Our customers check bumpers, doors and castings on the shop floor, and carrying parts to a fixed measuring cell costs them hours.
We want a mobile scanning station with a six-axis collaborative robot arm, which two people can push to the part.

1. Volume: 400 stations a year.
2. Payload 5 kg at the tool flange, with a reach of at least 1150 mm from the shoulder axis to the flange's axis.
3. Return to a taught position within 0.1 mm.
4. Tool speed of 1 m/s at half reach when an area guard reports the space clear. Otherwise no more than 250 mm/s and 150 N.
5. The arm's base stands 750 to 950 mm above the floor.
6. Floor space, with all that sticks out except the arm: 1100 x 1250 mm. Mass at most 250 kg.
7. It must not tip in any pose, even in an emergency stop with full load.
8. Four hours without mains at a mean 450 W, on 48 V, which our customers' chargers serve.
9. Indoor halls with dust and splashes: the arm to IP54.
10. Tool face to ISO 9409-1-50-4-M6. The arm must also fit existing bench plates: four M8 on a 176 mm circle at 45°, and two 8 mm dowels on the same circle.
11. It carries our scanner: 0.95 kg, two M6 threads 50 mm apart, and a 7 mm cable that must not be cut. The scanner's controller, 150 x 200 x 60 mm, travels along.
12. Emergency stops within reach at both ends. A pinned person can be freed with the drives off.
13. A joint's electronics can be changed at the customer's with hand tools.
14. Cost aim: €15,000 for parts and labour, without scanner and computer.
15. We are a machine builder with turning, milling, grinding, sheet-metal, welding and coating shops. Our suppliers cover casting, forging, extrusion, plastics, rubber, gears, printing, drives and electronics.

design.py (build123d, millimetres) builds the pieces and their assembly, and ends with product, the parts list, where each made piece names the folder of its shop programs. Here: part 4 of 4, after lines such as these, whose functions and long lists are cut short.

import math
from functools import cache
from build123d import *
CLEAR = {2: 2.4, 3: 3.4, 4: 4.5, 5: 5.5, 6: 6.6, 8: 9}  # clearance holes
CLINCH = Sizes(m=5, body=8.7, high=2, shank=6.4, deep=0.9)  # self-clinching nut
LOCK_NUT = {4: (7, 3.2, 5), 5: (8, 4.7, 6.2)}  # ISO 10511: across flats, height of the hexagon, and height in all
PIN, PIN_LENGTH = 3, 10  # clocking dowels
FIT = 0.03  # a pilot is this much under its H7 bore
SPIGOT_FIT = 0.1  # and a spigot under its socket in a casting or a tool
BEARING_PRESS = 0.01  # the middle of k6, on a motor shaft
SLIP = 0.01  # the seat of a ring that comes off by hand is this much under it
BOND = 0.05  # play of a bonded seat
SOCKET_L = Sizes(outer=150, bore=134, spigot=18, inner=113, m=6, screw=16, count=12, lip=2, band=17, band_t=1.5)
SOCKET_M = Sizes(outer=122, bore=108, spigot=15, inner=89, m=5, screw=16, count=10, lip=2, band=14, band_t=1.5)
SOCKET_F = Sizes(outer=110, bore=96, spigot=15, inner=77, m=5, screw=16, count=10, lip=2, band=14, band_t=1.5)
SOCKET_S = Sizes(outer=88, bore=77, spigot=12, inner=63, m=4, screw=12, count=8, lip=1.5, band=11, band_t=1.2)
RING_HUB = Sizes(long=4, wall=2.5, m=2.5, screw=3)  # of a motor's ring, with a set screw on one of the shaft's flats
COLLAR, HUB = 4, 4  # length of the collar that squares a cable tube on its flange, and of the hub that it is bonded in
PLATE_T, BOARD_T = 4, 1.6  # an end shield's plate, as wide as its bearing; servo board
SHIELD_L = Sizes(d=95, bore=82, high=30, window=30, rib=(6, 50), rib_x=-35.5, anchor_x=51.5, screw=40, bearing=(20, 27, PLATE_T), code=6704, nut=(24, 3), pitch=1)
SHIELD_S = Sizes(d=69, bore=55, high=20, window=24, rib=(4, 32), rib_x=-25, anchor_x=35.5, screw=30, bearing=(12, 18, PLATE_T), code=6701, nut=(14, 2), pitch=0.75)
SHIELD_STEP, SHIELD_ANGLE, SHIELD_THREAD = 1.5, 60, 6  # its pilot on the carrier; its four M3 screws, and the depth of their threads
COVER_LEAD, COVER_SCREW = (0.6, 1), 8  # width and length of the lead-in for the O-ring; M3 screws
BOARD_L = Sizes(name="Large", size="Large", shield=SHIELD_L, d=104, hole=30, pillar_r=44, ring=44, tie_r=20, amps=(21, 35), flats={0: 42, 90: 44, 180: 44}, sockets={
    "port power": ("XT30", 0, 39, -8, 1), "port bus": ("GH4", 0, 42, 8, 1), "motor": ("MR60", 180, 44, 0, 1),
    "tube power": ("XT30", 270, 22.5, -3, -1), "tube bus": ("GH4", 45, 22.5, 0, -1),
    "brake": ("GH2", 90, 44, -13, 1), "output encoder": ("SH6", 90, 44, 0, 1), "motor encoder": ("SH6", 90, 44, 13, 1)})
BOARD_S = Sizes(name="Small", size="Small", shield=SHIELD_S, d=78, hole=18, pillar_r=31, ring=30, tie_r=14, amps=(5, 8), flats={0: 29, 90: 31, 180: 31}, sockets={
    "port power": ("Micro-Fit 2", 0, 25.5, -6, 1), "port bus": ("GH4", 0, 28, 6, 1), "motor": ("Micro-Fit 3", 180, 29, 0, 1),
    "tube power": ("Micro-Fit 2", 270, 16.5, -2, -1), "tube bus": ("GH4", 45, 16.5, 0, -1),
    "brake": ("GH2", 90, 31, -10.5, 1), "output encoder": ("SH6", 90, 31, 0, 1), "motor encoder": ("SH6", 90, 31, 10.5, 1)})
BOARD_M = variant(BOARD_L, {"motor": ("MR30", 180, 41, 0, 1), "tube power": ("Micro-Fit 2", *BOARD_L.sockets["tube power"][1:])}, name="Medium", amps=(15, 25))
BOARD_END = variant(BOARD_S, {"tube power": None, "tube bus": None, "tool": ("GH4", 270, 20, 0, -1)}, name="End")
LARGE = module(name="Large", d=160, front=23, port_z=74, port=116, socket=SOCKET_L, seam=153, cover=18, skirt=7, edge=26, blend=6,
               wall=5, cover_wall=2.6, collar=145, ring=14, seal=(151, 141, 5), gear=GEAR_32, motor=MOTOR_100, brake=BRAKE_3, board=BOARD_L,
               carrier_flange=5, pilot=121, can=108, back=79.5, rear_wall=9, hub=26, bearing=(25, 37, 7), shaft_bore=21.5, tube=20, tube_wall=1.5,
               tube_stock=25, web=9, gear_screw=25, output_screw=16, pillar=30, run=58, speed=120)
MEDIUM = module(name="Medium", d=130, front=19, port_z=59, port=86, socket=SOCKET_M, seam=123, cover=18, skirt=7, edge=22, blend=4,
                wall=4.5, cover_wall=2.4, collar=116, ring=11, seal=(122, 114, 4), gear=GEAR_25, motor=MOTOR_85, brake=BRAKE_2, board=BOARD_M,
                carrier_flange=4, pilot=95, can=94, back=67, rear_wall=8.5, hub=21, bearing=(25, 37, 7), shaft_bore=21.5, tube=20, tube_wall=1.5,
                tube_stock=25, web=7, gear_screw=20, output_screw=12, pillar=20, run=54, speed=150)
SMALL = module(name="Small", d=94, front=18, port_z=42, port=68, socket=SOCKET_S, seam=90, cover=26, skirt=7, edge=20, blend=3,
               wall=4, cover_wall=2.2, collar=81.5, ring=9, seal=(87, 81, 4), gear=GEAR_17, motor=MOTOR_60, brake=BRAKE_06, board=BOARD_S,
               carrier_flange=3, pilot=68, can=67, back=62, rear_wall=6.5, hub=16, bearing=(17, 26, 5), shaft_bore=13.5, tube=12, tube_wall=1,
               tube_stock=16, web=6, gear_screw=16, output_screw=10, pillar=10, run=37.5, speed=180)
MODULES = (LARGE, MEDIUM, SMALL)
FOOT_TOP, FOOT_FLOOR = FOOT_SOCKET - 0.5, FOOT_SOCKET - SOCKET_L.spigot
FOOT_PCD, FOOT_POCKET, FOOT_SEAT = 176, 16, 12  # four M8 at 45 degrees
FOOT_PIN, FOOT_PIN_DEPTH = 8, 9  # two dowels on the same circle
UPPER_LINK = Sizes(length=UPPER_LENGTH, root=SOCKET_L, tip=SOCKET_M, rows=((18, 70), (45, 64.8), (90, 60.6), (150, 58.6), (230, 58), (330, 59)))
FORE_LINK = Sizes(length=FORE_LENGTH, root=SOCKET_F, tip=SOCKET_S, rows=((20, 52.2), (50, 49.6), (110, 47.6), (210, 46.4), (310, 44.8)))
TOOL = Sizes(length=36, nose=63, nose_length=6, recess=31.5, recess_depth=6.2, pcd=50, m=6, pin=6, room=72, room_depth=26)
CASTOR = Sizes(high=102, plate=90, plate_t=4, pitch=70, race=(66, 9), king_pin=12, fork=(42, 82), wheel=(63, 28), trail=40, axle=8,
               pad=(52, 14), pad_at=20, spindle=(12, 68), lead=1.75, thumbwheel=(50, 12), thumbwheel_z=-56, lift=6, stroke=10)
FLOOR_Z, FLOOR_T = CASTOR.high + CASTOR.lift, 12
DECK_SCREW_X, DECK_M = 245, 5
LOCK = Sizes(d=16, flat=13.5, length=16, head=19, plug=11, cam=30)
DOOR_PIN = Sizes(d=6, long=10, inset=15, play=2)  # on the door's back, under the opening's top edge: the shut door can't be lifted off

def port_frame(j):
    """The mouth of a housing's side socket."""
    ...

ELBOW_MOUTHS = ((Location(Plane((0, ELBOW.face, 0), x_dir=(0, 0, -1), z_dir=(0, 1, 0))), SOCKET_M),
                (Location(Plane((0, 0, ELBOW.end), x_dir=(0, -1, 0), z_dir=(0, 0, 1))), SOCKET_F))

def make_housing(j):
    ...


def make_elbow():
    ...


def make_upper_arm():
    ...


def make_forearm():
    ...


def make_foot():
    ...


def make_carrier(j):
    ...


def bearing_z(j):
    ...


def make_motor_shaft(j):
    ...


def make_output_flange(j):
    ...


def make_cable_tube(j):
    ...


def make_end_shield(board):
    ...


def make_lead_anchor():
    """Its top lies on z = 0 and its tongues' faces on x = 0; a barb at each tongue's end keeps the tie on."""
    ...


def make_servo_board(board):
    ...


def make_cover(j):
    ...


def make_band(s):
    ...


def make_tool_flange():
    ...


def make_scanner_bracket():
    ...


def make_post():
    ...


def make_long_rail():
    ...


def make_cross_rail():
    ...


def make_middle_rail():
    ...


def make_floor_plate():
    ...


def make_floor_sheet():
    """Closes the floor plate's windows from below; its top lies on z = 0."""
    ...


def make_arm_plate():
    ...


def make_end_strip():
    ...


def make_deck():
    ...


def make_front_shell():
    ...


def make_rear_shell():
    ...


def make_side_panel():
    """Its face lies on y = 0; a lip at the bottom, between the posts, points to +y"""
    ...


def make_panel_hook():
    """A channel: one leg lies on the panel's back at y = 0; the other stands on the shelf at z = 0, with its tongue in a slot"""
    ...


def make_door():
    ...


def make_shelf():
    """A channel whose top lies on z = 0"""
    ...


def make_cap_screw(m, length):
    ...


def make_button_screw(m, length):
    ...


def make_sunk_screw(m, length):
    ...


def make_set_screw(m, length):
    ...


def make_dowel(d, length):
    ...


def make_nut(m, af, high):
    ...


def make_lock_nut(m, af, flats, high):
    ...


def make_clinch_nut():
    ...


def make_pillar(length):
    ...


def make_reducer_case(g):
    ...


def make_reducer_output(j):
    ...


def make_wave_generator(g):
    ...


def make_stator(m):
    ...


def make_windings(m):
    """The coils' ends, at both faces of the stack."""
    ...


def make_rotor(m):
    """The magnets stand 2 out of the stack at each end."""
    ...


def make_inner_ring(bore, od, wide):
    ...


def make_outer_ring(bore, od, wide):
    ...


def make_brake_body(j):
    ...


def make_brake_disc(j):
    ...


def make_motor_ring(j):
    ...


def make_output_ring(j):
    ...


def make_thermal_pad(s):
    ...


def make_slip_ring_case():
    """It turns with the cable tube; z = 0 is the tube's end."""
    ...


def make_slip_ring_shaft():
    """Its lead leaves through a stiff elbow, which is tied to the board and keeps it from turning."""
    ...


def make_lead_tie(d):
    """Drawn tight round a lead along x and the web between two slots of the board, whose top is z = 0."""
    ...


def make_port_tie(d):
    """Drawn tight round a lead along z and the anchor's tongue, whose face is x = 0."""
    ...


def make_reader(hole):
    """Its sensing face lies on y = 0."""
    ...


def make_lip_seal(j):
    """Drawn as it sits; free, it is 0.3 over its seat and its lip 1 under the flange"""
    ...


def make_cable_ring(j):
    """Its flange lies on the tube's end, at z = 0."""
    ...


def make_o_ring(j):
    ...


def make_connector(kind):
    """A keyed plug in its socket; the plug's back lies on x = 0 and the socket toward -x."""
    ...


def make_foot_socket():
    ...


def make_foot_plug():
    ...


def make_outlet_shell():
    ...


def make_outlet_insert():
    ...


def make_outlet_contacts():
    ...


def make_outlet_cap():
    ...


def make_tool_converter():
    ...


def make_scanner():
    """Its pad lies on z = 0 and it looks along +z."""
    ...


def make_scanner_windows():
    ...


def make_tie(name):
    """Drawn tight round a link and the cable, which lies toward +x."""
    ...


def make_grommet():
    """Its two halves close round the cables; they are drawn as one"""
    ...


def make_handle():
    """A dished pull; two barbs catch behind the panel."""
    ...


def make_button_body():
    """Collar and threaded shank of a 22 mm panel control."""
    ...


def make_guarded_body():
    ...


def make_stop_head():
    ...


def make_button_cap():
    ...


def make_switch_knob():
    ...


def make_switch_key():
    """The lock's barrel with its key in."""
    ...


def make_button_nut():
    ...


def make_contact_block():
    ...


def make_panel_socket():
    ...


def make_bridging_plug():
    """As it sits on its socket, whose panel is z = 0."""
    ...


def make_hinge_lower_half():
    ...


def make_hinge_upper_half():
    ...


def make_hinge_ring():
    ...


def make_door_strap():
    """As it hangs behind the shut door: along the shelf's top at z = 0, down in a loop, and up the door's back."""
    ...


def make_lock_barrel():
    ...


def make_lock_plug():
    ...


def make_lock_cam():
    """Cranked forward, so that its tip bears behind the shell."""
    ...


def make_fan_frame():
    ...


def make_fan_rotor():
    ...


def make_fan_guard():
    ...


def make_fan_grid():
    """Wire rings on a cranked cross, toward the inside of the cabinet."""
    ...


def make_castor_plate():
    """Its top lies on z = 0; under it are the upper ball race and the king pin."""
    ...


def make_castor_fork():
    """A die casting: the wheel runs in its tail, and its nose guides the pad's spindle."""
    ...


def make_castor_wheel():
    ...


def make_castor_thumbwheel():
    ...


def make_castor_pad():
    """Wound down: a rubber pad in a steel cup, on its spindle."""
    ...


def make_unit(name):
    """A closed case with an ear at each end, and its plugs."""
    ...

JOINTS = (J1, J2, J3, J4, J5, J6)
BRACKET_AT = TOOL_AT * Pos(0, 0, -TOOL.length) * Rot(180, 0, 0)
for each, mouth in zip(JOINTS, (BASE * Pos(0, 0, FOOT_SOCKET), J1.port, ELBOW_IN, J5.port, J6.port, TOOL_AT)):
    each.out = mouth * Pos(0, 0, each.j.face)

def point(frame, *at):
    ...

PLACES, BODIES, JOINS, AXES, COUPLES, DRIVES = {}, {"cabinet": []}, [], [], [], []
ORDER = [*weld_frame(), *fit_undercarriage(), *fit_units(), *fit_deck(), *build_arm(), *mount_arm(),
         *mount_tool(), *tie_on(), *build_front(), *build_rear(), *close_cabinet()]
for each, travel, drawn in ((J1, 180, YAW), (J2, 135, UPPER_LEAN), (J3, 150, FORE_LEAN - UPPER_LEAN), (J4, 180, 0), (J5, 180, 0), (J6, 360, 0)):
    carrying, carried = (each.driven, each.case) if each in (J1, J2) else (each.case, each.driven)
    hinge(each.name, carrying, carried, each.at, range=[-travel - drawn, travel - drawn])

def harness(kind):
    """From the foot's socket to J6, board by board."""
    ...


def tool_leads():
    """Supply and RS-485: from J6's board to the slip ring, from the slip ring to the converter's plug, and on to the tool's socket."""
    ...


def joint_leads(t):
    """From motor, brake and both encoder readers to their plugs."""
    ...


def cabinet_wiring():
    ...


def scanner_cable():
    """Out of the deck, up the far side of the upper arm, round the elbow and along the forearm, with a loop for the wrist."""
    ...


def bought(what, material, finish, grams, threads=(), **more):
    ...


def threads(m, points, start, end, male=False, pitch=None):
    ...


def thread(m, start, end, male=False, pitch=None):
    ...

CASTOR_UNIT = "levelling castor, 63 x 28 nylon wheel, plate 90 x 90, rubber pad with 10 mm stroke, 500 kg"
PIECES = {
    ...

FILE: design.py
    "Fan guard": bought("louvred fan guard 120 with filter mat", "ABS", "light grey plastic", 50), "Fan grid": bought("wire finger guard 120", "zinc steel", "chrome", 25),
    "Castor plate": bought(CASTOR_UNIT, "zinc steel", "zinc steel", 370), "Castor fork": bought(CASTOR_UNIT, "aluminium, die-cast", "light grey paint", 480),
    "Castor wheel": bought(CASTOR_UNIT, "PA6", "grey plastic", 95),
    "Castor thumbwheel": bought(CASTOR_UNIT, "PA6-GF30 on a steel nut", "orange plastic", 40,
                                threads(CASTOR.spindle[0], [(CASTOR.pad_at, 0)], *[CASTOR.thumbwheel_z + side * CASTOR.thumbwheel[1] / 2 for side in (-1, 1)], pitch=CASTOR.lead)),
    "Castor pad": bought(CASTOR_UNIT, "steel, with an NBR sole", "black paint", 150,
                         threads(CASTOR.spindle[0], [(CASTOR.pad_at, 0)], CASTOR.spindle[1] - FLOOR_Z, CASTOR.pad[1] - FLOOR_Z, True, CASTOR.lead)),
    "Battery": bought("lithium iron phosphate battery 48 V 60 Ah with protection board, thermistor, contactor, 30 A fuse and 15 A charge fuse", "steel", "#27313d paint", 36000),
    "Arm controller": bought("robot controller 48 V 1500 W with two-channel safety monitor, safeguard inputs, safety relay, two contactors, braking resistor, fused outputs and 24 V converter", "steel", "#55585c paint", 9000),
    "Computer": bought("fanless industrial computer 24 V 60 W", "aluminium", "#2c2c2e paint", 3000),
    "Scanner controller": bought("scanner controller 24 V 30 W", "aluminium", "#8a8d91 paint", 1400),
    **{name: {"bought": what, "finish": "zinc steel"} for name, what in (("Panel screw", "ISO7380 M5x10"), ("Deck screw, thread lock", f"ISO10642 M{DECK_M}x16"))},

    "Cover screw, nylon patch": bought(f"self-sealing button head screw M3 x {COVER_SCREW}, O-ring under the head, nylon locking patch", "stainless steel", "bright steel", 0.6,
                                       thread(3, 0, -COVER_SCREW, True)),
    **{name: {"bought": what} for name, what in (
        *[(f"Radial screw M{s.m}, thread lock", f"ISO10642 M{s.m}x{s.screw}") for s in (SOCKET_L, SOCKET_M, SOCKET_S)],
        ("Foot screw, thread lock", "ISO4762 M6x20"), ("Foot bolt, thread lock", "ISO4762 M8x35"), ("Tool screw, thread lock", "ISO4762 M6x16"),
        ("Reader screw, thread lock", "ISO4762 M2x12"), ("Castor screw, thread lock", "ISO4762 M8x16"), ("Fan screw", "ISO7380 M4x40"), ("Fan nut", "ISO10511 M4"),
        ("Ring set screw, thread lock", f"ISO4026 M{RING_HUB.m}x{RING_HUB.screw}"), ("Strap nut", "ISO10511 M5"), ("Anchor screw, thread lock", "ISO4762 M3x6"),
        ("Clinch nut", f"CLINCH M{CLINCH.m}"), ("Clocking dowel", f"ISO2338 {PIN}x{PIN_LENGTH}"), ("Tool dowel", f"ISO2338 {TOOL.pin}x{2 * TOOL.pin}"), ("Foot dowel", f"ISO2338 {FOOT_PIN}x{2 * FOOT_PIN}"))}}


def make_standard(name):
    """A screw, nut or dowel, from its designation in the list."""
    standard, size = PIECES[name]["bought"].split()
    sizes = [float(number) for number in size.lstrip("M").split("x")]
    if standard == "ISO10511":
        return make_lock_nut(*sizes, *LOCK_NUT[sizes[0]])
    return {"ISO4762": make_cap_screw, "ISO7380": make_button_screw, "ISO10642": make_sunk_screw, "ISO4026": make_set_screw, "ISO2338": make_dowel}[standard](*sizes)


def close_tolerances():
    """Seats, pilots, spigots and sockets, which are held closer than the general tolerance."""
    def skin(d, z, frame=Location()):
        return list(point(frame, -d / 2, 0, z))

    def fit(at, size, **more):
        return {"at": at, "size": size, "ra": 1.6 if size in ("H8", "h8") else 0.8, **more}

    def spigot(s, shoulder, way):
        return fit(skin(s.bore - SPIGOT_FIT, shoulder + way * s.lip), "h8")

    def socket(s, mouth):
        return fit(skin(s.bore, -s.lip, mouth), "H8")

    def held(seats_on, pilot, *more):
        return {"general": "ISO 2768-mK", "datums": [seats_on, pilot["at"]], "features": [pilot, *more]}

    listed = {}
    for j in MODULES:
        g, m, s, seat, collar = j.gear, j.motor, j.board.shield, bearing_z(j) + j.bearing[2] / 2, -j.gear.out - 2
        listed |= {
            f"{j.name} housing": held(skin(g.od - 1, j.carrier_flange), fit(skin(j.pilot, j.carrier_flange + j.ring / 2), "H8"),
                                      fit(skin(j.seal[0], j.seal[2] / 2 - j.front), "H8"), socket(j.socket, port_frame(j))),
            f"{j.name} motor carrier": held(skin((g.body + g.pcd) / 2, 0), fit(skin(g.body, g.depth / 2), "H7"), fit(skin(j.bearing[1], seat), "H7"),
                                            fit(skin(m.od + BOND, j.stator_z + m.stack / 2), "H7"), fit(skin(j.pilot - SPIGOT_FIT, j.ring), "h8"),
                                            fit(skin(s.bore - SLIP, j.back - SHIELD_STEP / 2, Rot(0, 0, 180)), "h7")),
            f"{j.name} motor shaft": held(skin(g.bore + 1, g.input), fit(skin(g.in_d + FIT, g.input - 1.5), "H7"), fit(skin(j.bearing[0] + BEARING_PRESS, seat), [-0.007, 0.007]),
                                          fit(skin(m.bore - BOND, j.stator_z), "h7"), fit(skin(j.tail, j.back + j.brake.length / 2), "h8"),
                                          fit(skin(j.ring_bore - SLIP, j.motor_ring_z + RING_HUB.long), "h7")),
            f"{j.name} output flange": held(skin(g.out_d - 4, -g.out), fit(skin(g.out_d + FIT, 1 - g.out), "H7"), spigot(j.socket, -j.face, -1),
                                            fit(skin(j.seal[1], j.seal[2] / 2 - j.front), "h8"), fit(skin(j.tube_seat + BOND, collar - HUB), "H7")),
            f"{j.name} cable tube": held(skin(j.tube_stock - 2, collar), fit(skin(j.tube_seat, collar - HUB), "h7"), fit(skin(j.tube - SLIP, j.plate_z + PLATE_T / 2), [-0.007, 0.007])),
            f"{j.board.size} end shield": held(skin(2 * j.board.pillar_r, -SHIELD_STEP, Rot(0, 0, 45)), fit(skin(s.bore, s.high / 2, Rot(0, 0, 45)), "H7"),
                                               fit(skin(s.bearing[1], s.high + PLATE_T / 2), "H7"))}
    for name, link in (("Upper arm", UPPER_LINK), ("Forearm", FORE_LINK)):
        listed[name] = held(skin(link.root.outer - 4, 0), spigot(link.root, 0, -1), spigot(link.tip, link.length, 1))
    (mouth, s), face = ELBOW_MOUTHS[0], -TOOL.length
    return {**listed, "Elbow": held(skin(s.outer - 4, 0, mouth), *[socket(s, mouth) for mouth, s in ELBOW_MOUTHS]),
            "Foot": held(skin(FOOT_PCD, 0), socket(SOCKET_L, Pos(0, 0, FOOT_TOP))),
            "Tool flange": held(skin(TOOL.pcd, face), fit(skin(TOOL.recess, face + TOOL.recess_depth / 2), "H7"),
                                fit(skin(TOOL.nose, face + TOOL.nose_length / 2), "h8"), socket(SOCKET_S, Location()))}


def copies(name, piece):
    return [place * piece for place in PLACES[name]]


if __name__ == "__main__":
    assembly = Compound(children=[
        *copies("Foot", make_foot()),  # Foot
        *copies("Upper arm", make_upper_arm()),  # Upper arm
        *copies("Elbow", make_elbow()),  # Elbow
        *copies("Forearm", make_forearm()),  # Forearm
        *copies("Tool flange", make_tool_flange()),  # Tool flange
        *copies("Scanner bracket", make_scanner_bracket()),  # Scanner bracket
        *copies("Large housing", make_housing(LARGE)),  # Large housing
        *copies("Large cover", make_cover(LARGE)),  # Large cover
        *copies("Large motor carrier", make_carrier(LARGE)),  # Large motor carrier
        *copies("Large motor shaft", make_motor_shaft(LARGE)),  # Large motor shaft
        *copies("Large output flange", make_output_flange(LARGE)),  # Large output flange
        *copies("Large cable tube", make_cable_tube(LARGE)),  # Large cable tube
        *copies("Large reducer case", make_reducer_case(LARGE.gear)),  # Large reducer case
        *copies("Large reducer output", make_reducer_output(LARGE)),  # Large reducer output
        *copies("Large wave generator", make_wave_generator(LARGE.gear)),  # Large wave generator
        *copies("Large motor stator", make_stator(LARGE.motor)),  # Large motor stator
        *copies("Large motor windings", make_windings(LARGE.motor)),  # Large motor windings
        *copies("Large motor rotor", make_rotor(LARGE.motor)),  # Large motor rotor
        *copies("Large brake", make_brake_body(LARGE)),  # Large brake
        *copies("Large brake disc", make_brake_disc(LARGE)),  # Large brake disc
        *copies("Large lip seal", make_lip_seal(LARGE)),  # Large lip seal
        *copies("Large O-ring", make_o_ring(LARGE)),  # Large O-ring
        *copies("Medium housing", make_housing(MEDIUM)),  # Medium housing
        *copies("Medium cover", make_cover(MEDIUM)),  # Medium cover
        *copies("Medium motor carrier", make_carrier(MEDIUM)),  # Medium motor carrier
        *copies("Medium motor shaft", make_motor_shaft(MEDIUM)),  # Medium motor shaft
        *copies("Medium output flange", make_output_flange(MEDIUM)),  # Medium output flange
        *copies("Medium cable tube", make_cable_tube(MEDIUM)),  # Medium cable tube
        *copies("Medium reducer case", make_reducer_case(MEDIUM.gear)),  # Medium reducer case
        *copies("Medium reducer output", make_reducer_output(MEDIUM)),  # Medium reducer output
        *copies("Medium wave generator", make_wave_generator(MEDIUM.gear)),  # Medium wave generator
        *copies("Medium motor stator", make_stator(MEDIUM.motor)),  # Medium motor stator
        *copies("Medium motor windings", make_windings(MEDIUM.motor)),  # Medium motor windings
        *copies("Medium motor rotor", make_rotor(MEDIUM.motor)),  # Medium motor rotor
        *copies("Medium brake", make_brake_body(MEDIUM)),  # Medium brake
        *copies("Medium brake disc", make_brake_disc(MEDIUM)),  # Medium brake disc
        *copies("Medium lip seal", make_lip_seal(MEDIUM)),  # Medium lip seal
        *copies("Medium O-ring", make_o_ring(MEDIUM)),  # Medium O-ring
        *copies("Small housing", make_housing(SMALL)),  # Small housing
        *copies("Small cover", make_cover(SMALL)),  # Small cover
        *copies("Small motor carrier", make_carrier(SMALL)),  # Small motor carrier
        *copies("Small motor shaft", make_motor_shaft(SMALL)),  # Small motor shaft
        *copies("Small output flange", make_output_flange(SMALL)),  # Small output flange
        *copies("Small cable tube", make_cable_tube(SMALL)),  # Small cable tube
        *copies("Small reducer case", make_reducer_case(SMALL.gear)),  # Small reducer case
        *copies("Small reducer output", make_reducer_output(SMALL)),  # Small reducer output
        *copies("Small wave generator", make_wave_generator(SMALL.gear)),  # Small wave generator
        *copies("Small motor stator", make_stator(SMALL.motor)),  # Small motor stator
        *copies("Small motor windings", make_windings(SMALL.motor)),  # Small motor windings
        *copies("Small motor rotor", make_rotor(SMALL.motor)),  # Small motor rotor
        *copies("Small brake", make_brake_body(SMALL)),  # Small brake
        *copies("Small brake disc", make_brake_disc(SMALL)),  # Small brake disc
        *copies("Small lip seal", make_lip_seal(SMALL)),  # Small lip seal
        *copies("Small O-ring", make_o_ring(SMALL)),  # Small O-ring
        *copies("Large end shield", make_end_shield(BOARD_L)),  # Large end shield
        *copies("Small end shield", make_end_shield(BOARD_S)),  # Small end shield
        *copies("Large servo board", make_servo_board(BOARD_L)),  # Large servo board
        *copies("Medium servo board", make_servo_board(BOARD_M)),  # Medium servo board
        *copies("Small servo board", make_servo_board(BOARD_S)),  # Small servo board
        *copies("End servo board", make_servo_board(BOARD_END)),  # End servo board
        *copies("Large thermal pad", make_thermal_pad(SHIELD_L)),  # Large thermal pad
        *copies("Large tube bearing inner ring", make_inner_ring(*SHIELD_L.bearing)),  # Large tube bearing inner ring
        *copies("Large tube bearing outer ring", make_outer_ring(*SHIELD_L.bearing)),  # Large tube bearing outer ring
        *copies("Large ring nut, thread lock", make_nut(LARGE.tube, *SHIELD_L.nut)),  # Large ring nut, thread lock
        *copies("Small thermal pad", make_thermal_pad(SHIELD_S)),  # Small thermal pad
        *copies("Small tube bearing inner ring", make_inner_ring(*SHIELD_S.bearing)),  # Small tube bearing inner ring
        *copies("Small tube bearing outer ring", make_outer_ring(*SHIELD_S.bearing)),  # Small tube bearing outer ring
        *copies("Small ring nut, thread lock", make_nut(SMALL.tube, *SHIELD_S.nut)),  # Small ring nut, thread lock
        *copies("Slip ring case", make_slip_ring_case()),  # Slip ring case
        *copies("Slip ring shaft", make_slip_ring_shaft()),  # Slip ring shaft
        *copies("Lead tie 3", make_lead_tie(3)),  # Lead tie 3
        *copies("Lead tie 4", make_lead_tie(4)),  # Lead tie 4
        *copies("Lead tie 5", make_lead_tie(5)),  # Lead tie 5
        *copies("Lead anchor", make_lead_anchor()),  # Lead anchor
        *copies("Port tie 3", make_port_tie(3)),  # Port tie 3
        *copies("Port tie 4", make_port_tie(4)),  # Port tie 4
        *copies("Port tie 5", make_port_tie(5)),  # Port tie 5
        *copies("Large bearing inner ring", make_inner_ring(*LARGE.bearing)),  # Large bearing inner ring
        *copies("Large bearing outer ring", make_outer_ring(*LARGE.bearing)),  # Large bearing outer ring
        *copies("Large motor encoder ring", make_motor_ring(LARGE)),  # Large motor encoder ring
        *copies("Large output encoder ring", make_output_ring(LARGE)),  # Large output encoder ring
        *copies("Large cable ring", make_cable_ring(LARGE)),  # Large cable ring
        *copies("Small cable ring", make_cable_ring(SMALL)),  # Small cable ring
        *copies("Small bearing inner ring", make_inner_ring(*SMALL.bearing)),  # Small bearing inner ring
        *copies("Small bearing outer ring", make_outer_ring(*SMALL.bearing)),  # Small bearing outer ring
        *copies("Small motor encoder ring", make_motor_ring(SMALL)),  # Small motor encoder ring
        *copies("Small output encoder ring", make_output_ring(SMALL)),  # Small output encoder ring
        *copies("Motor encoder reader", make_reader(2)),  # Motor encoder reader
        *copies("Output encoder reader", make_reader(CLEAR[2])),  # Output encoder reader
        *copies("Shoulder band", make_band(SOCKET_L)),  # Shoulder band
        *copies("Upper arm band", make_band(SOCKET_L)),  # Upper arm band
        *copies("Elbow band", make_band(SOCKET_M)),  # Elbow band
        *copies("Forearm band", make_band(SOCKET_F)),  # Forearm band
        *copies("Wrist band", make_band(SOCKET_S)),  # Wrist band
        *copies("Pillar 10, thread lock", make_pillar(10)),  # Pillar 10, thread lock
        *copies("Pillar 12, thread lock", make_pillar(12)),  # Pillar 12, thread lock
        *copies("Pillar 20, thread lock", make_pillar(20)),  # Pillar 20, thread lock
        *copies("Pillar 30, thread lock", make_pillar(30)),  # Pillar 30, thread lock
        *copies("XT30 connector", make_connector("XT30")),  # XT30 connector
        *copies("MR30 connector", make_connector("MR30")),  # MR30 connector
        *copies("MR60 connector", make_connector("MR60")),  # MR60 connector
        *copies("Micro-Fit 2 connector", make_connector("Micro-Fit 2")),  # Micro-Fit 2 connector
        *copies("Micro-Fit 3 connector", make_connector("Micro-Fit 3")),  # Micro-Fit 3 connector
        *copies("GH4 connector", make_connector("GH4")),  # GH4 connector
        *copies("GH2 connector", make_connector("GH2")),  # GH2 connector
        *copies("SH6 connector", make_connector("SH6")),  # SH6 connector
        *copies("Upper arm root tie", make_tie("Upper arm root tie")),  # Upper arm root tie
        *copies("Upper arm tip tie", make_tie("Upper arm tip tie")),  # Upper arm tip tie
        *copies("Forearm root tie", make_tie("Forearm root tie")),  # Forearm root tie
        *copies("Forearm tip tie", make_tie("Forearm tip tie")),  # Forearm tip tie
        *copies("Foot socket", make_foot_socket()),  # Foot socket
        *copies("Foot plug", make_foot_plug()),  # Foot plug
        *copies("Tool socket shell", make_outlet_shell()),  # Tool socket shell
        *copies("Tool socket insert", make_outlet_insert()),  # Tool socket insert
        *copies("Tool socket contacts", make_outlet_contacts()),  # Tool socket contacts
        *copies("Tool socket cap", make_outlet_cap()),  # Tool socket cap
        *copies("Tool converter", make_tool_converter()),  # Tool converter
        *copies("Scanner", make_scanner()),  # Scanner
        *copies("Floor plate", make_floor_plate()),  # Floor plate
        *copies("Floor sheet", make_floor_sheet()),  # Floor sheet
        *copies("Post", make_post()),  # Post
        *copies("Long rail", make_long_rail()),  # Long rail
        *copies("Cross rail", make_cross_rail()),  # Cross rail
        *copies("Middle rail", make_middle_rail()),  # Middle rail
        *copies("Arm plate", make_arm_plate()),  # Arm plate
        *copies("End strip", make_end_strip()),  # End strip
        *copies("Deck", make_deck()),  # Deck
        *copies("Front shell", make_front_shell()),  # Front shell
        *copies("Rear shell", make_rear_shell()),  # Rear shell
        *copies("Side panel", make_side_panel()),  # Side panel
        *copies("Panel hook", make_panel_hook()),  # Panel hook
        *copies("Door pin", make_dowel(DOOR_PIN.d, DOOR_PIN.long)),  # Door pin
        *copies("Door", make_door()),  # Door
        *copies("Shelf", make_shelf()),  # Shelf
        *copies("Grommet", make_grommet()),  # Grommet
        *copies("Hinge pin half", make_hinge_lower_half()),  # Hinge pin half
        *copies("Hinge ring", make_hinge_ring()),  # Hinge ring
        *copies("Hinge door half", make_hinge_upper_half()),  # Hinge door half
        *copies("Door strap", make_door_strap()),  # Door strap
        *copies("Fan frame", make_fan_frame()),  # Fan frame
        *copies("Fan rotor", make_fan_rotor()),  # Fan rotor
        *copies("Clinch nut", make_clinch_nut()),  # Clinch nut
        *copies("Fan guard", make_fan_guard()),  # Fan guard
        *copies("Fan grid", make_fan_grid()),  # Fan grid
        *copies("Castor plate", make_castor_plate()),  # Castor plate
        *copies("Castor fork", make_castor_fork()),  # Castor fork
        *copies("Castor wheel", make_castor_wheel()),  # Castor wheel
        *copies("Castor thumbwheel", make_castor_thumbwheel()),  # Castor thumbwheel
        *copies("Castor pad", make_castor_pad()),  # Castor pad
        *copies("Scanner window", make_scanner_windows()),  # Scanner window
        *copies("Flush handle", make_handle()),  # Flush handle
        *copies("Emergency stop button body", make_button_body()),  # Emergency stop button body
        *copies("Emergency stop button head", make_stop_head()),  # Emergency stop button head
        *copies("Emergency stop button nut", make_button_nut()),  # Emergency stop button nut
        *copies("Emergency stop button contacts", make_contact_block()),  # Emergency stop button contacts
        *copies("Main switch body", make_button_body()),  # Main switch body
        *copies("Main switch knob", make_switch_knob()),  # Main switch knob
        *copies("Main switch nut", make_button_nut()),  # Main switch nut
        *copies("Main switch contacts", make_contact_block()),  # Main switch contacts
        *copies("Reset button body", make_button_body()),  # Reset button body
        *copies("Reset button cap", make_button_cap()),  # Reset button cap
        *copies("Reset button nut", make_button_nut()),  # Reset button nut
        *copies("Reset button contacts", make_contact_block()),  # Reset button contacts
        *copies("Brake release button body", make_guarded_body()),  # Brake release button body
        *copies("Brake release button cap", make_button_cap()),  # Brake release button cap
        *copies("Brake release button nut", make_button_nut()),  # Brake release button nut
        *copies("Brake release button contacts", make_contact_block()),  # Brake release button contacts
        *copies("Lowering button body", make_guarded_body()),  # Lowering button body
        *copies("Lowering button cap", make_button_cap()),  # Lowering button cap
        *copies("Lowering button nut", make_button_nut()),  # Lowering button nut
        *copies("Lowering button contacts", make_contact_block()),  # Lowering button contacts
        *copies("Brake key switch body", make_button_body()),  # Brake key switch body
        *copies("Brake key switch key", make_switch_key()),  # Brake key switch key
        *copies("Brake key switch nut", make_button_nut()),  # Brake key switch nut
        *copies("Brake key switch contacts", make_contact_block()),  # Brake key switch contacts
        *copies("Charging socket", make_panel_socket()),  # Charging socket
        *copies("Charging socket nut", make_button_nut()),  # Charging socket nut
        *copies("Pendant socket", make_panel_socket()),  # Pendant socket
        *copies("Pendant socket nut", make_button_nut()),  # Pendant socket nut
        *copies("Pendant bridging plug", make_bridging_plug()),  # Pendant bridging plug
        *copies("Safeguard socket", make_panel_socket()),  # Safeguard socket
        *copies("Safeguard socket nut", make_button_nut()),  # Safeguard socket nut
        *copies("Safeguard bridging plug", make_bridging_plug()),  # Safeguard bridging plug
        *copies("Network socket", make_panel_socket()),  # Network socket
        *copies("Network socket nut", make_button_nut()),  # Network socket nut
        *copies("Cam lock barrel", make_lock_barrel()),  # Cam lock barrel
        *copies("Cam lock plug", make_lock_plug()),  # Cam lock plug
        *copies("Cam lock cam", make_lock_cam()),  # Cam lock cam
        *copies("Cam lock nut", make_nut(LOCK.d, LOCK.head, 2.5)),  # Cam lock nut
        *copies("Battery", make_unit("Battery")),  # Battery
        *copies("Arm controller", make_unit("Arm controller")),  # Arm controller
        *copies("Computer", make_unit("Computer")),  # Computer
        *copies("Scanner controller", make_unit("Scanner controller")),  # Scanner controller
        *copies("Large reducer screw, thread lock", make_standard("Large reducer screw, thread lock")),  # Large reducer screw, thread lock
        *copies("Large output screw, thread lock", make_standard("Large output screw, thread lock")),  # Large output screw, thread lock
        *copies("Large shaft screw, thread lock", make_standard("Large shaft screw, thread lock")),  # Large shaft screw, thread lock
        *copies("Large brake screw, thread lock", make_standard("Large brake screw, thread lock")),  # Large brake screw, thread lock
        *copies("Medium reducer screw, thread lock", make_standard("Medium reducer screw, thread lock")),  # Medium reducer screw, thread lock
        *copies("Medium output screw, thread lock", make_standard("Medium output screw, thread lock")),  # Medium output screw, thread lock
        *copies("Medium shaft screw, thread lock", make_standard("Medium shaft screw, thread lock")),  # Medium shaft screw, thread lock
        *copies("Medium brake screw, thread lock", make_standard("Medium brake screw, thread lock")),  # Medium brake screw, thread lock
        *copies("Small reducer screw, thread lock", make_standard("Small reducer screw, thread lock")),  # Small reducer screw, thread lock
        *copies("Small output screw, thread lock", make_standard("Small output screw, thread lock")),  # Small output screw, thread lock
        *copies("Small shaft screw, thread lock", make_standard("Small shaft screw, thread lock")),  # Small shaft screw, thread lock
        *copies("Small brake screw, thread lock", make_standard("Small brake screw, thread lock")),  # Small brake screw, thread lock
        *copies("Large shield screw, thread lock", make_standard("Large shield screw, thread lock")),  # Large shield screw, thread lock
        *copies("Small shield screw, thread lock", make_standard("Small shield screw, thread lock")),  # Small shield screw, thread lock
        *copies("Ring set screw, thread lock", make_standard("Ring set screw, thread lock")),  # Ring set screw, thread lock
        *copies("Cover screw, nylon patch", make_button_screw(3, COVER_SCREW)),  # Cover screw, nylon patch
        *copies("Panel screw", make_standard("Panel screw")),  # Panel screw
        *copies("Deck screw, thread lock", make_standard("Deck screw, thread lock")),  # Deck screw, thread lock
        *copies("Radial screw M6, thread lock", make_standard("Radial screw M6, thread lock")),  # Radial screw M6, thread lock
        *copies("Radial screw M5, thread lock", make_standard("Radial screw M5, thread lock")),  # Radial screw M5, thread lock
        *copies("Radial screw M4, thread lock", make_standard("Radial screw M4, thread lock")),  # Radial screw M4, thread lock
        *copies("Foot screw, thread lock", make_standard("Foot screw, thread lock")),  # Foot screw, thread lock
        *copies("Foot bolt, thread lock", make_standard("Foot bolt, thread lock")),  # Foot bolt, thread lock
        *copies("Tool screw, thread lock", make_standard("Tool screw, thread lock")),  # Tool screw, thread lock
        *copies("Reader screw, thread lock", make_standard("Reader screw, thread lock")),  # Reader screw, thread lock
        *copies("Castor screw, thread lock", make_standard("Castor screw, thread lock")),  # Castor screw, thread lock
        *copies("Fan screw", make_standard("Fan screw")),  # Fan screw
        *copies("Fan nut", make_standard("Fan nut")),  # Fan nut
        *copies("Strap nut", make_standard("Strap nut")),  # Strap nut
        *copies("Anchor screw, thread lock", make_standard("Anchor screw, thread lock")),  # Anchor screw, thread lock
        *copies("Clocking dowel", make_standard("Clocking dowel")),  # Clocking dowel
        *copies("Tool dowel", make_standard("Tool dowel")),  # Tool dowel
        *copies("Foot dowel", make_standard("Foot dowel")),  # Foot dowel
    ])

    product = {
        "name": "Mobile scanning station with a six-axis collaborative robot arm",
        "yearly": 400,
        "pieces": PIECES, "bodies": BODIES, "joins": JOINS, "couples": COUPLES, "drives": DRIVES, "order": ORDER,
        "joints": sorted(AXES, key=lambda axis: axis["name"] not in [t.name for t in JOINTS]),
        "slings": [["Door strap-1", "cabinet", "door"]],
        "tools": [{"on": "Tool flange-1", "at": point(BRACKET_AT), "payload_kg": 5}],
        # Rails
        #   48 V, 20 A and 35 A at peak, from the battery, behind its 30 A fuse and the contactor that the main switch closes, to the arm controller (2 x 4 mm2).
        #   48 V drive rail, 15 A and 30 A at peak, from the controller's two contactors through the foot's plug, then board to board on the red pair:
        #     2.5 mm2 and XT30 as far as J3; behind an 8 A time-lag fuse on J3's board, 1 mm2 and Micro-Fit to the wrist. Its minus is the arm's only return.
        #     Any one axis gets its peak torque at top speed (J2: 26 A); the controller plans moves of several axes within the rail's current,
        #     and slows J2 with no more torque than its brake has.
        #   48 V logic rail, 0.35 A behind a 1 A fuse in the controller, on the purple bundle; it stays on in a stop, so that the encoders go on counting.
        #   48 V RUN line, 0.75 A behind a 1 A fuse and two contacts of the safety relay, on the purple bundle: it feeds all six brake coils and enables the gate drivers.
        #   48 V, 0.6 A behind a 1 A fuse on J6's board, through the slip ring to the tool's converter.
        #   24 V, 1 A from that converter to the tool socket (0.25 mm2), beside an RS-485 line from J6's board; the scanner leaves this socket free, under its cap.
        #   24 V, 8 A from the controller's converter to computer, scanner controller (which feeds the scanner by its 7 mm cable), pendant, safeguard socket and both fans.
        #   12 V, 0.2 A and 3.3 V, 0.25 A from the logic rail, by two step-down converters on each servo board, for gate drivers, logic and encoder readers.
        #   54.6 V, 10 A from the charging socket to the battery.
        # At each joint the servo board drives the motor (orange lead; 35 A at peak for J1 and J2, 25 A for J3, 8 A for the wrist), switches the brake's return (grey lead),
        #   and reads both encoders (grey leads). The purple bundle carries CAN too, which ends in 120 ohms in the controller and on J6's board.
        #   CAN comes out nowhere; its transceivers and the tool line's bear 60 V on their bus pins, so that a short to a supply core harms none.
        # Each board has two processors. One commutates on the motor's encoder; the monitor reads the output's encoder on a bus of its own, and the three phase currents,
        #   whose sum shows a faulty sensor. Each holds position, speed and torque against the limits and against the other's values, and can stop the bridge and close the brake alone.
        #   Both report to the controller's two-channel safety monitor, which limits the tool's speed and force, guards the zones near the ends of J2's and J3's travel, and works the safety relay.
        # A network cable links computer and arm controller, and a data cable computer and scanner controller. Programs and scans pass the network socket in the front;
        #   the pendant's socket has 24 V, network, and two channels each for its stop button and its enabling switch. Its bridging plug closes the stop channels only.
        # The safeguard socket has 24 V and two channels each for a protective stop and for "field clear", from an area scanner or light curtain. Its bridging plug closes
        #   the stop channels only: without "field clear" the tool stays under 250 mm/s and 150 N.
        # Both stop buttons are wired on two channels to the safety relay: it drops both contactors and opens the RUN line, so the brakes close whatever the boards do.
        #   It pulls in again only by the reset button, whose lamp shows the state.
        # To free a person without drive power, the key switch chooses one axis; at 0 the brake release and lowering buttons are dead. A press on the release button then feeds the RUN line for 20 s,
        #   which leaves both hands free. The other five brakes stay shut. The chosen one carries the arm until the reducer's wind-up, read between the two encoders,
        #   shows that the arm is being lifted; it opens with the windings free, and either processor shuts it as soon as the axis sinks by 0.1 degree.
        #   So the arm can be raised or pushed aside. To let it down, the lowering button feeds the RUN line only while it is held: the chosen brake opens for one
        #   short step after another, and either processor shuts it at the end of each. With a flat battery both buttons work from the charger.
        "cables": [*harness("power"), *harness("bus"), *tool_leads(), *[lead for t in JOINTS for lead in joint_leads(t)], *cabinet_wiring(), scanner_cable()],
        "show": [{"move": {"J1": -95, "J2": 10, "J3": -14, "J4": -8, "J5": -25, "J6": 25}, "seconds": 1.3},
                 {"move": {"J1": 90, "J2": 18, "J3": -24, "J4": 10, "J5": 35, "J6": -20}, "seconds": 2.4, "steady": True},
                 {"move": {"J1": 45, "J2": -20, "J3": -62, "J4": 45, "J5": 15, "J6": 40}, "seconds": 1},
                 {"move": {"J1": -25, "J2": 8, "J3": 12, "J4": -30, "J5": -35, "J6": -30}, "seconds": 1.4, "steady": True},
                 {"move": {"J1": 0, "J2": 0, "J3": 0, "J4": 0, "J5": 0, "J6": 0}, "seconds": 0.8}],
        "tolerances": close_tolerances(),
        "spec": {"grams": 238000,  # an estimate: 40 kg of arm and scanner, 198 kg of cabinet
                 "volts": 48, "watts": 450, "run_hours": 4, "mates": [["Tool flange-1", "PCD 50"], ["Foot-1", f"PCD {FOOT_PCD}"]]},
    }
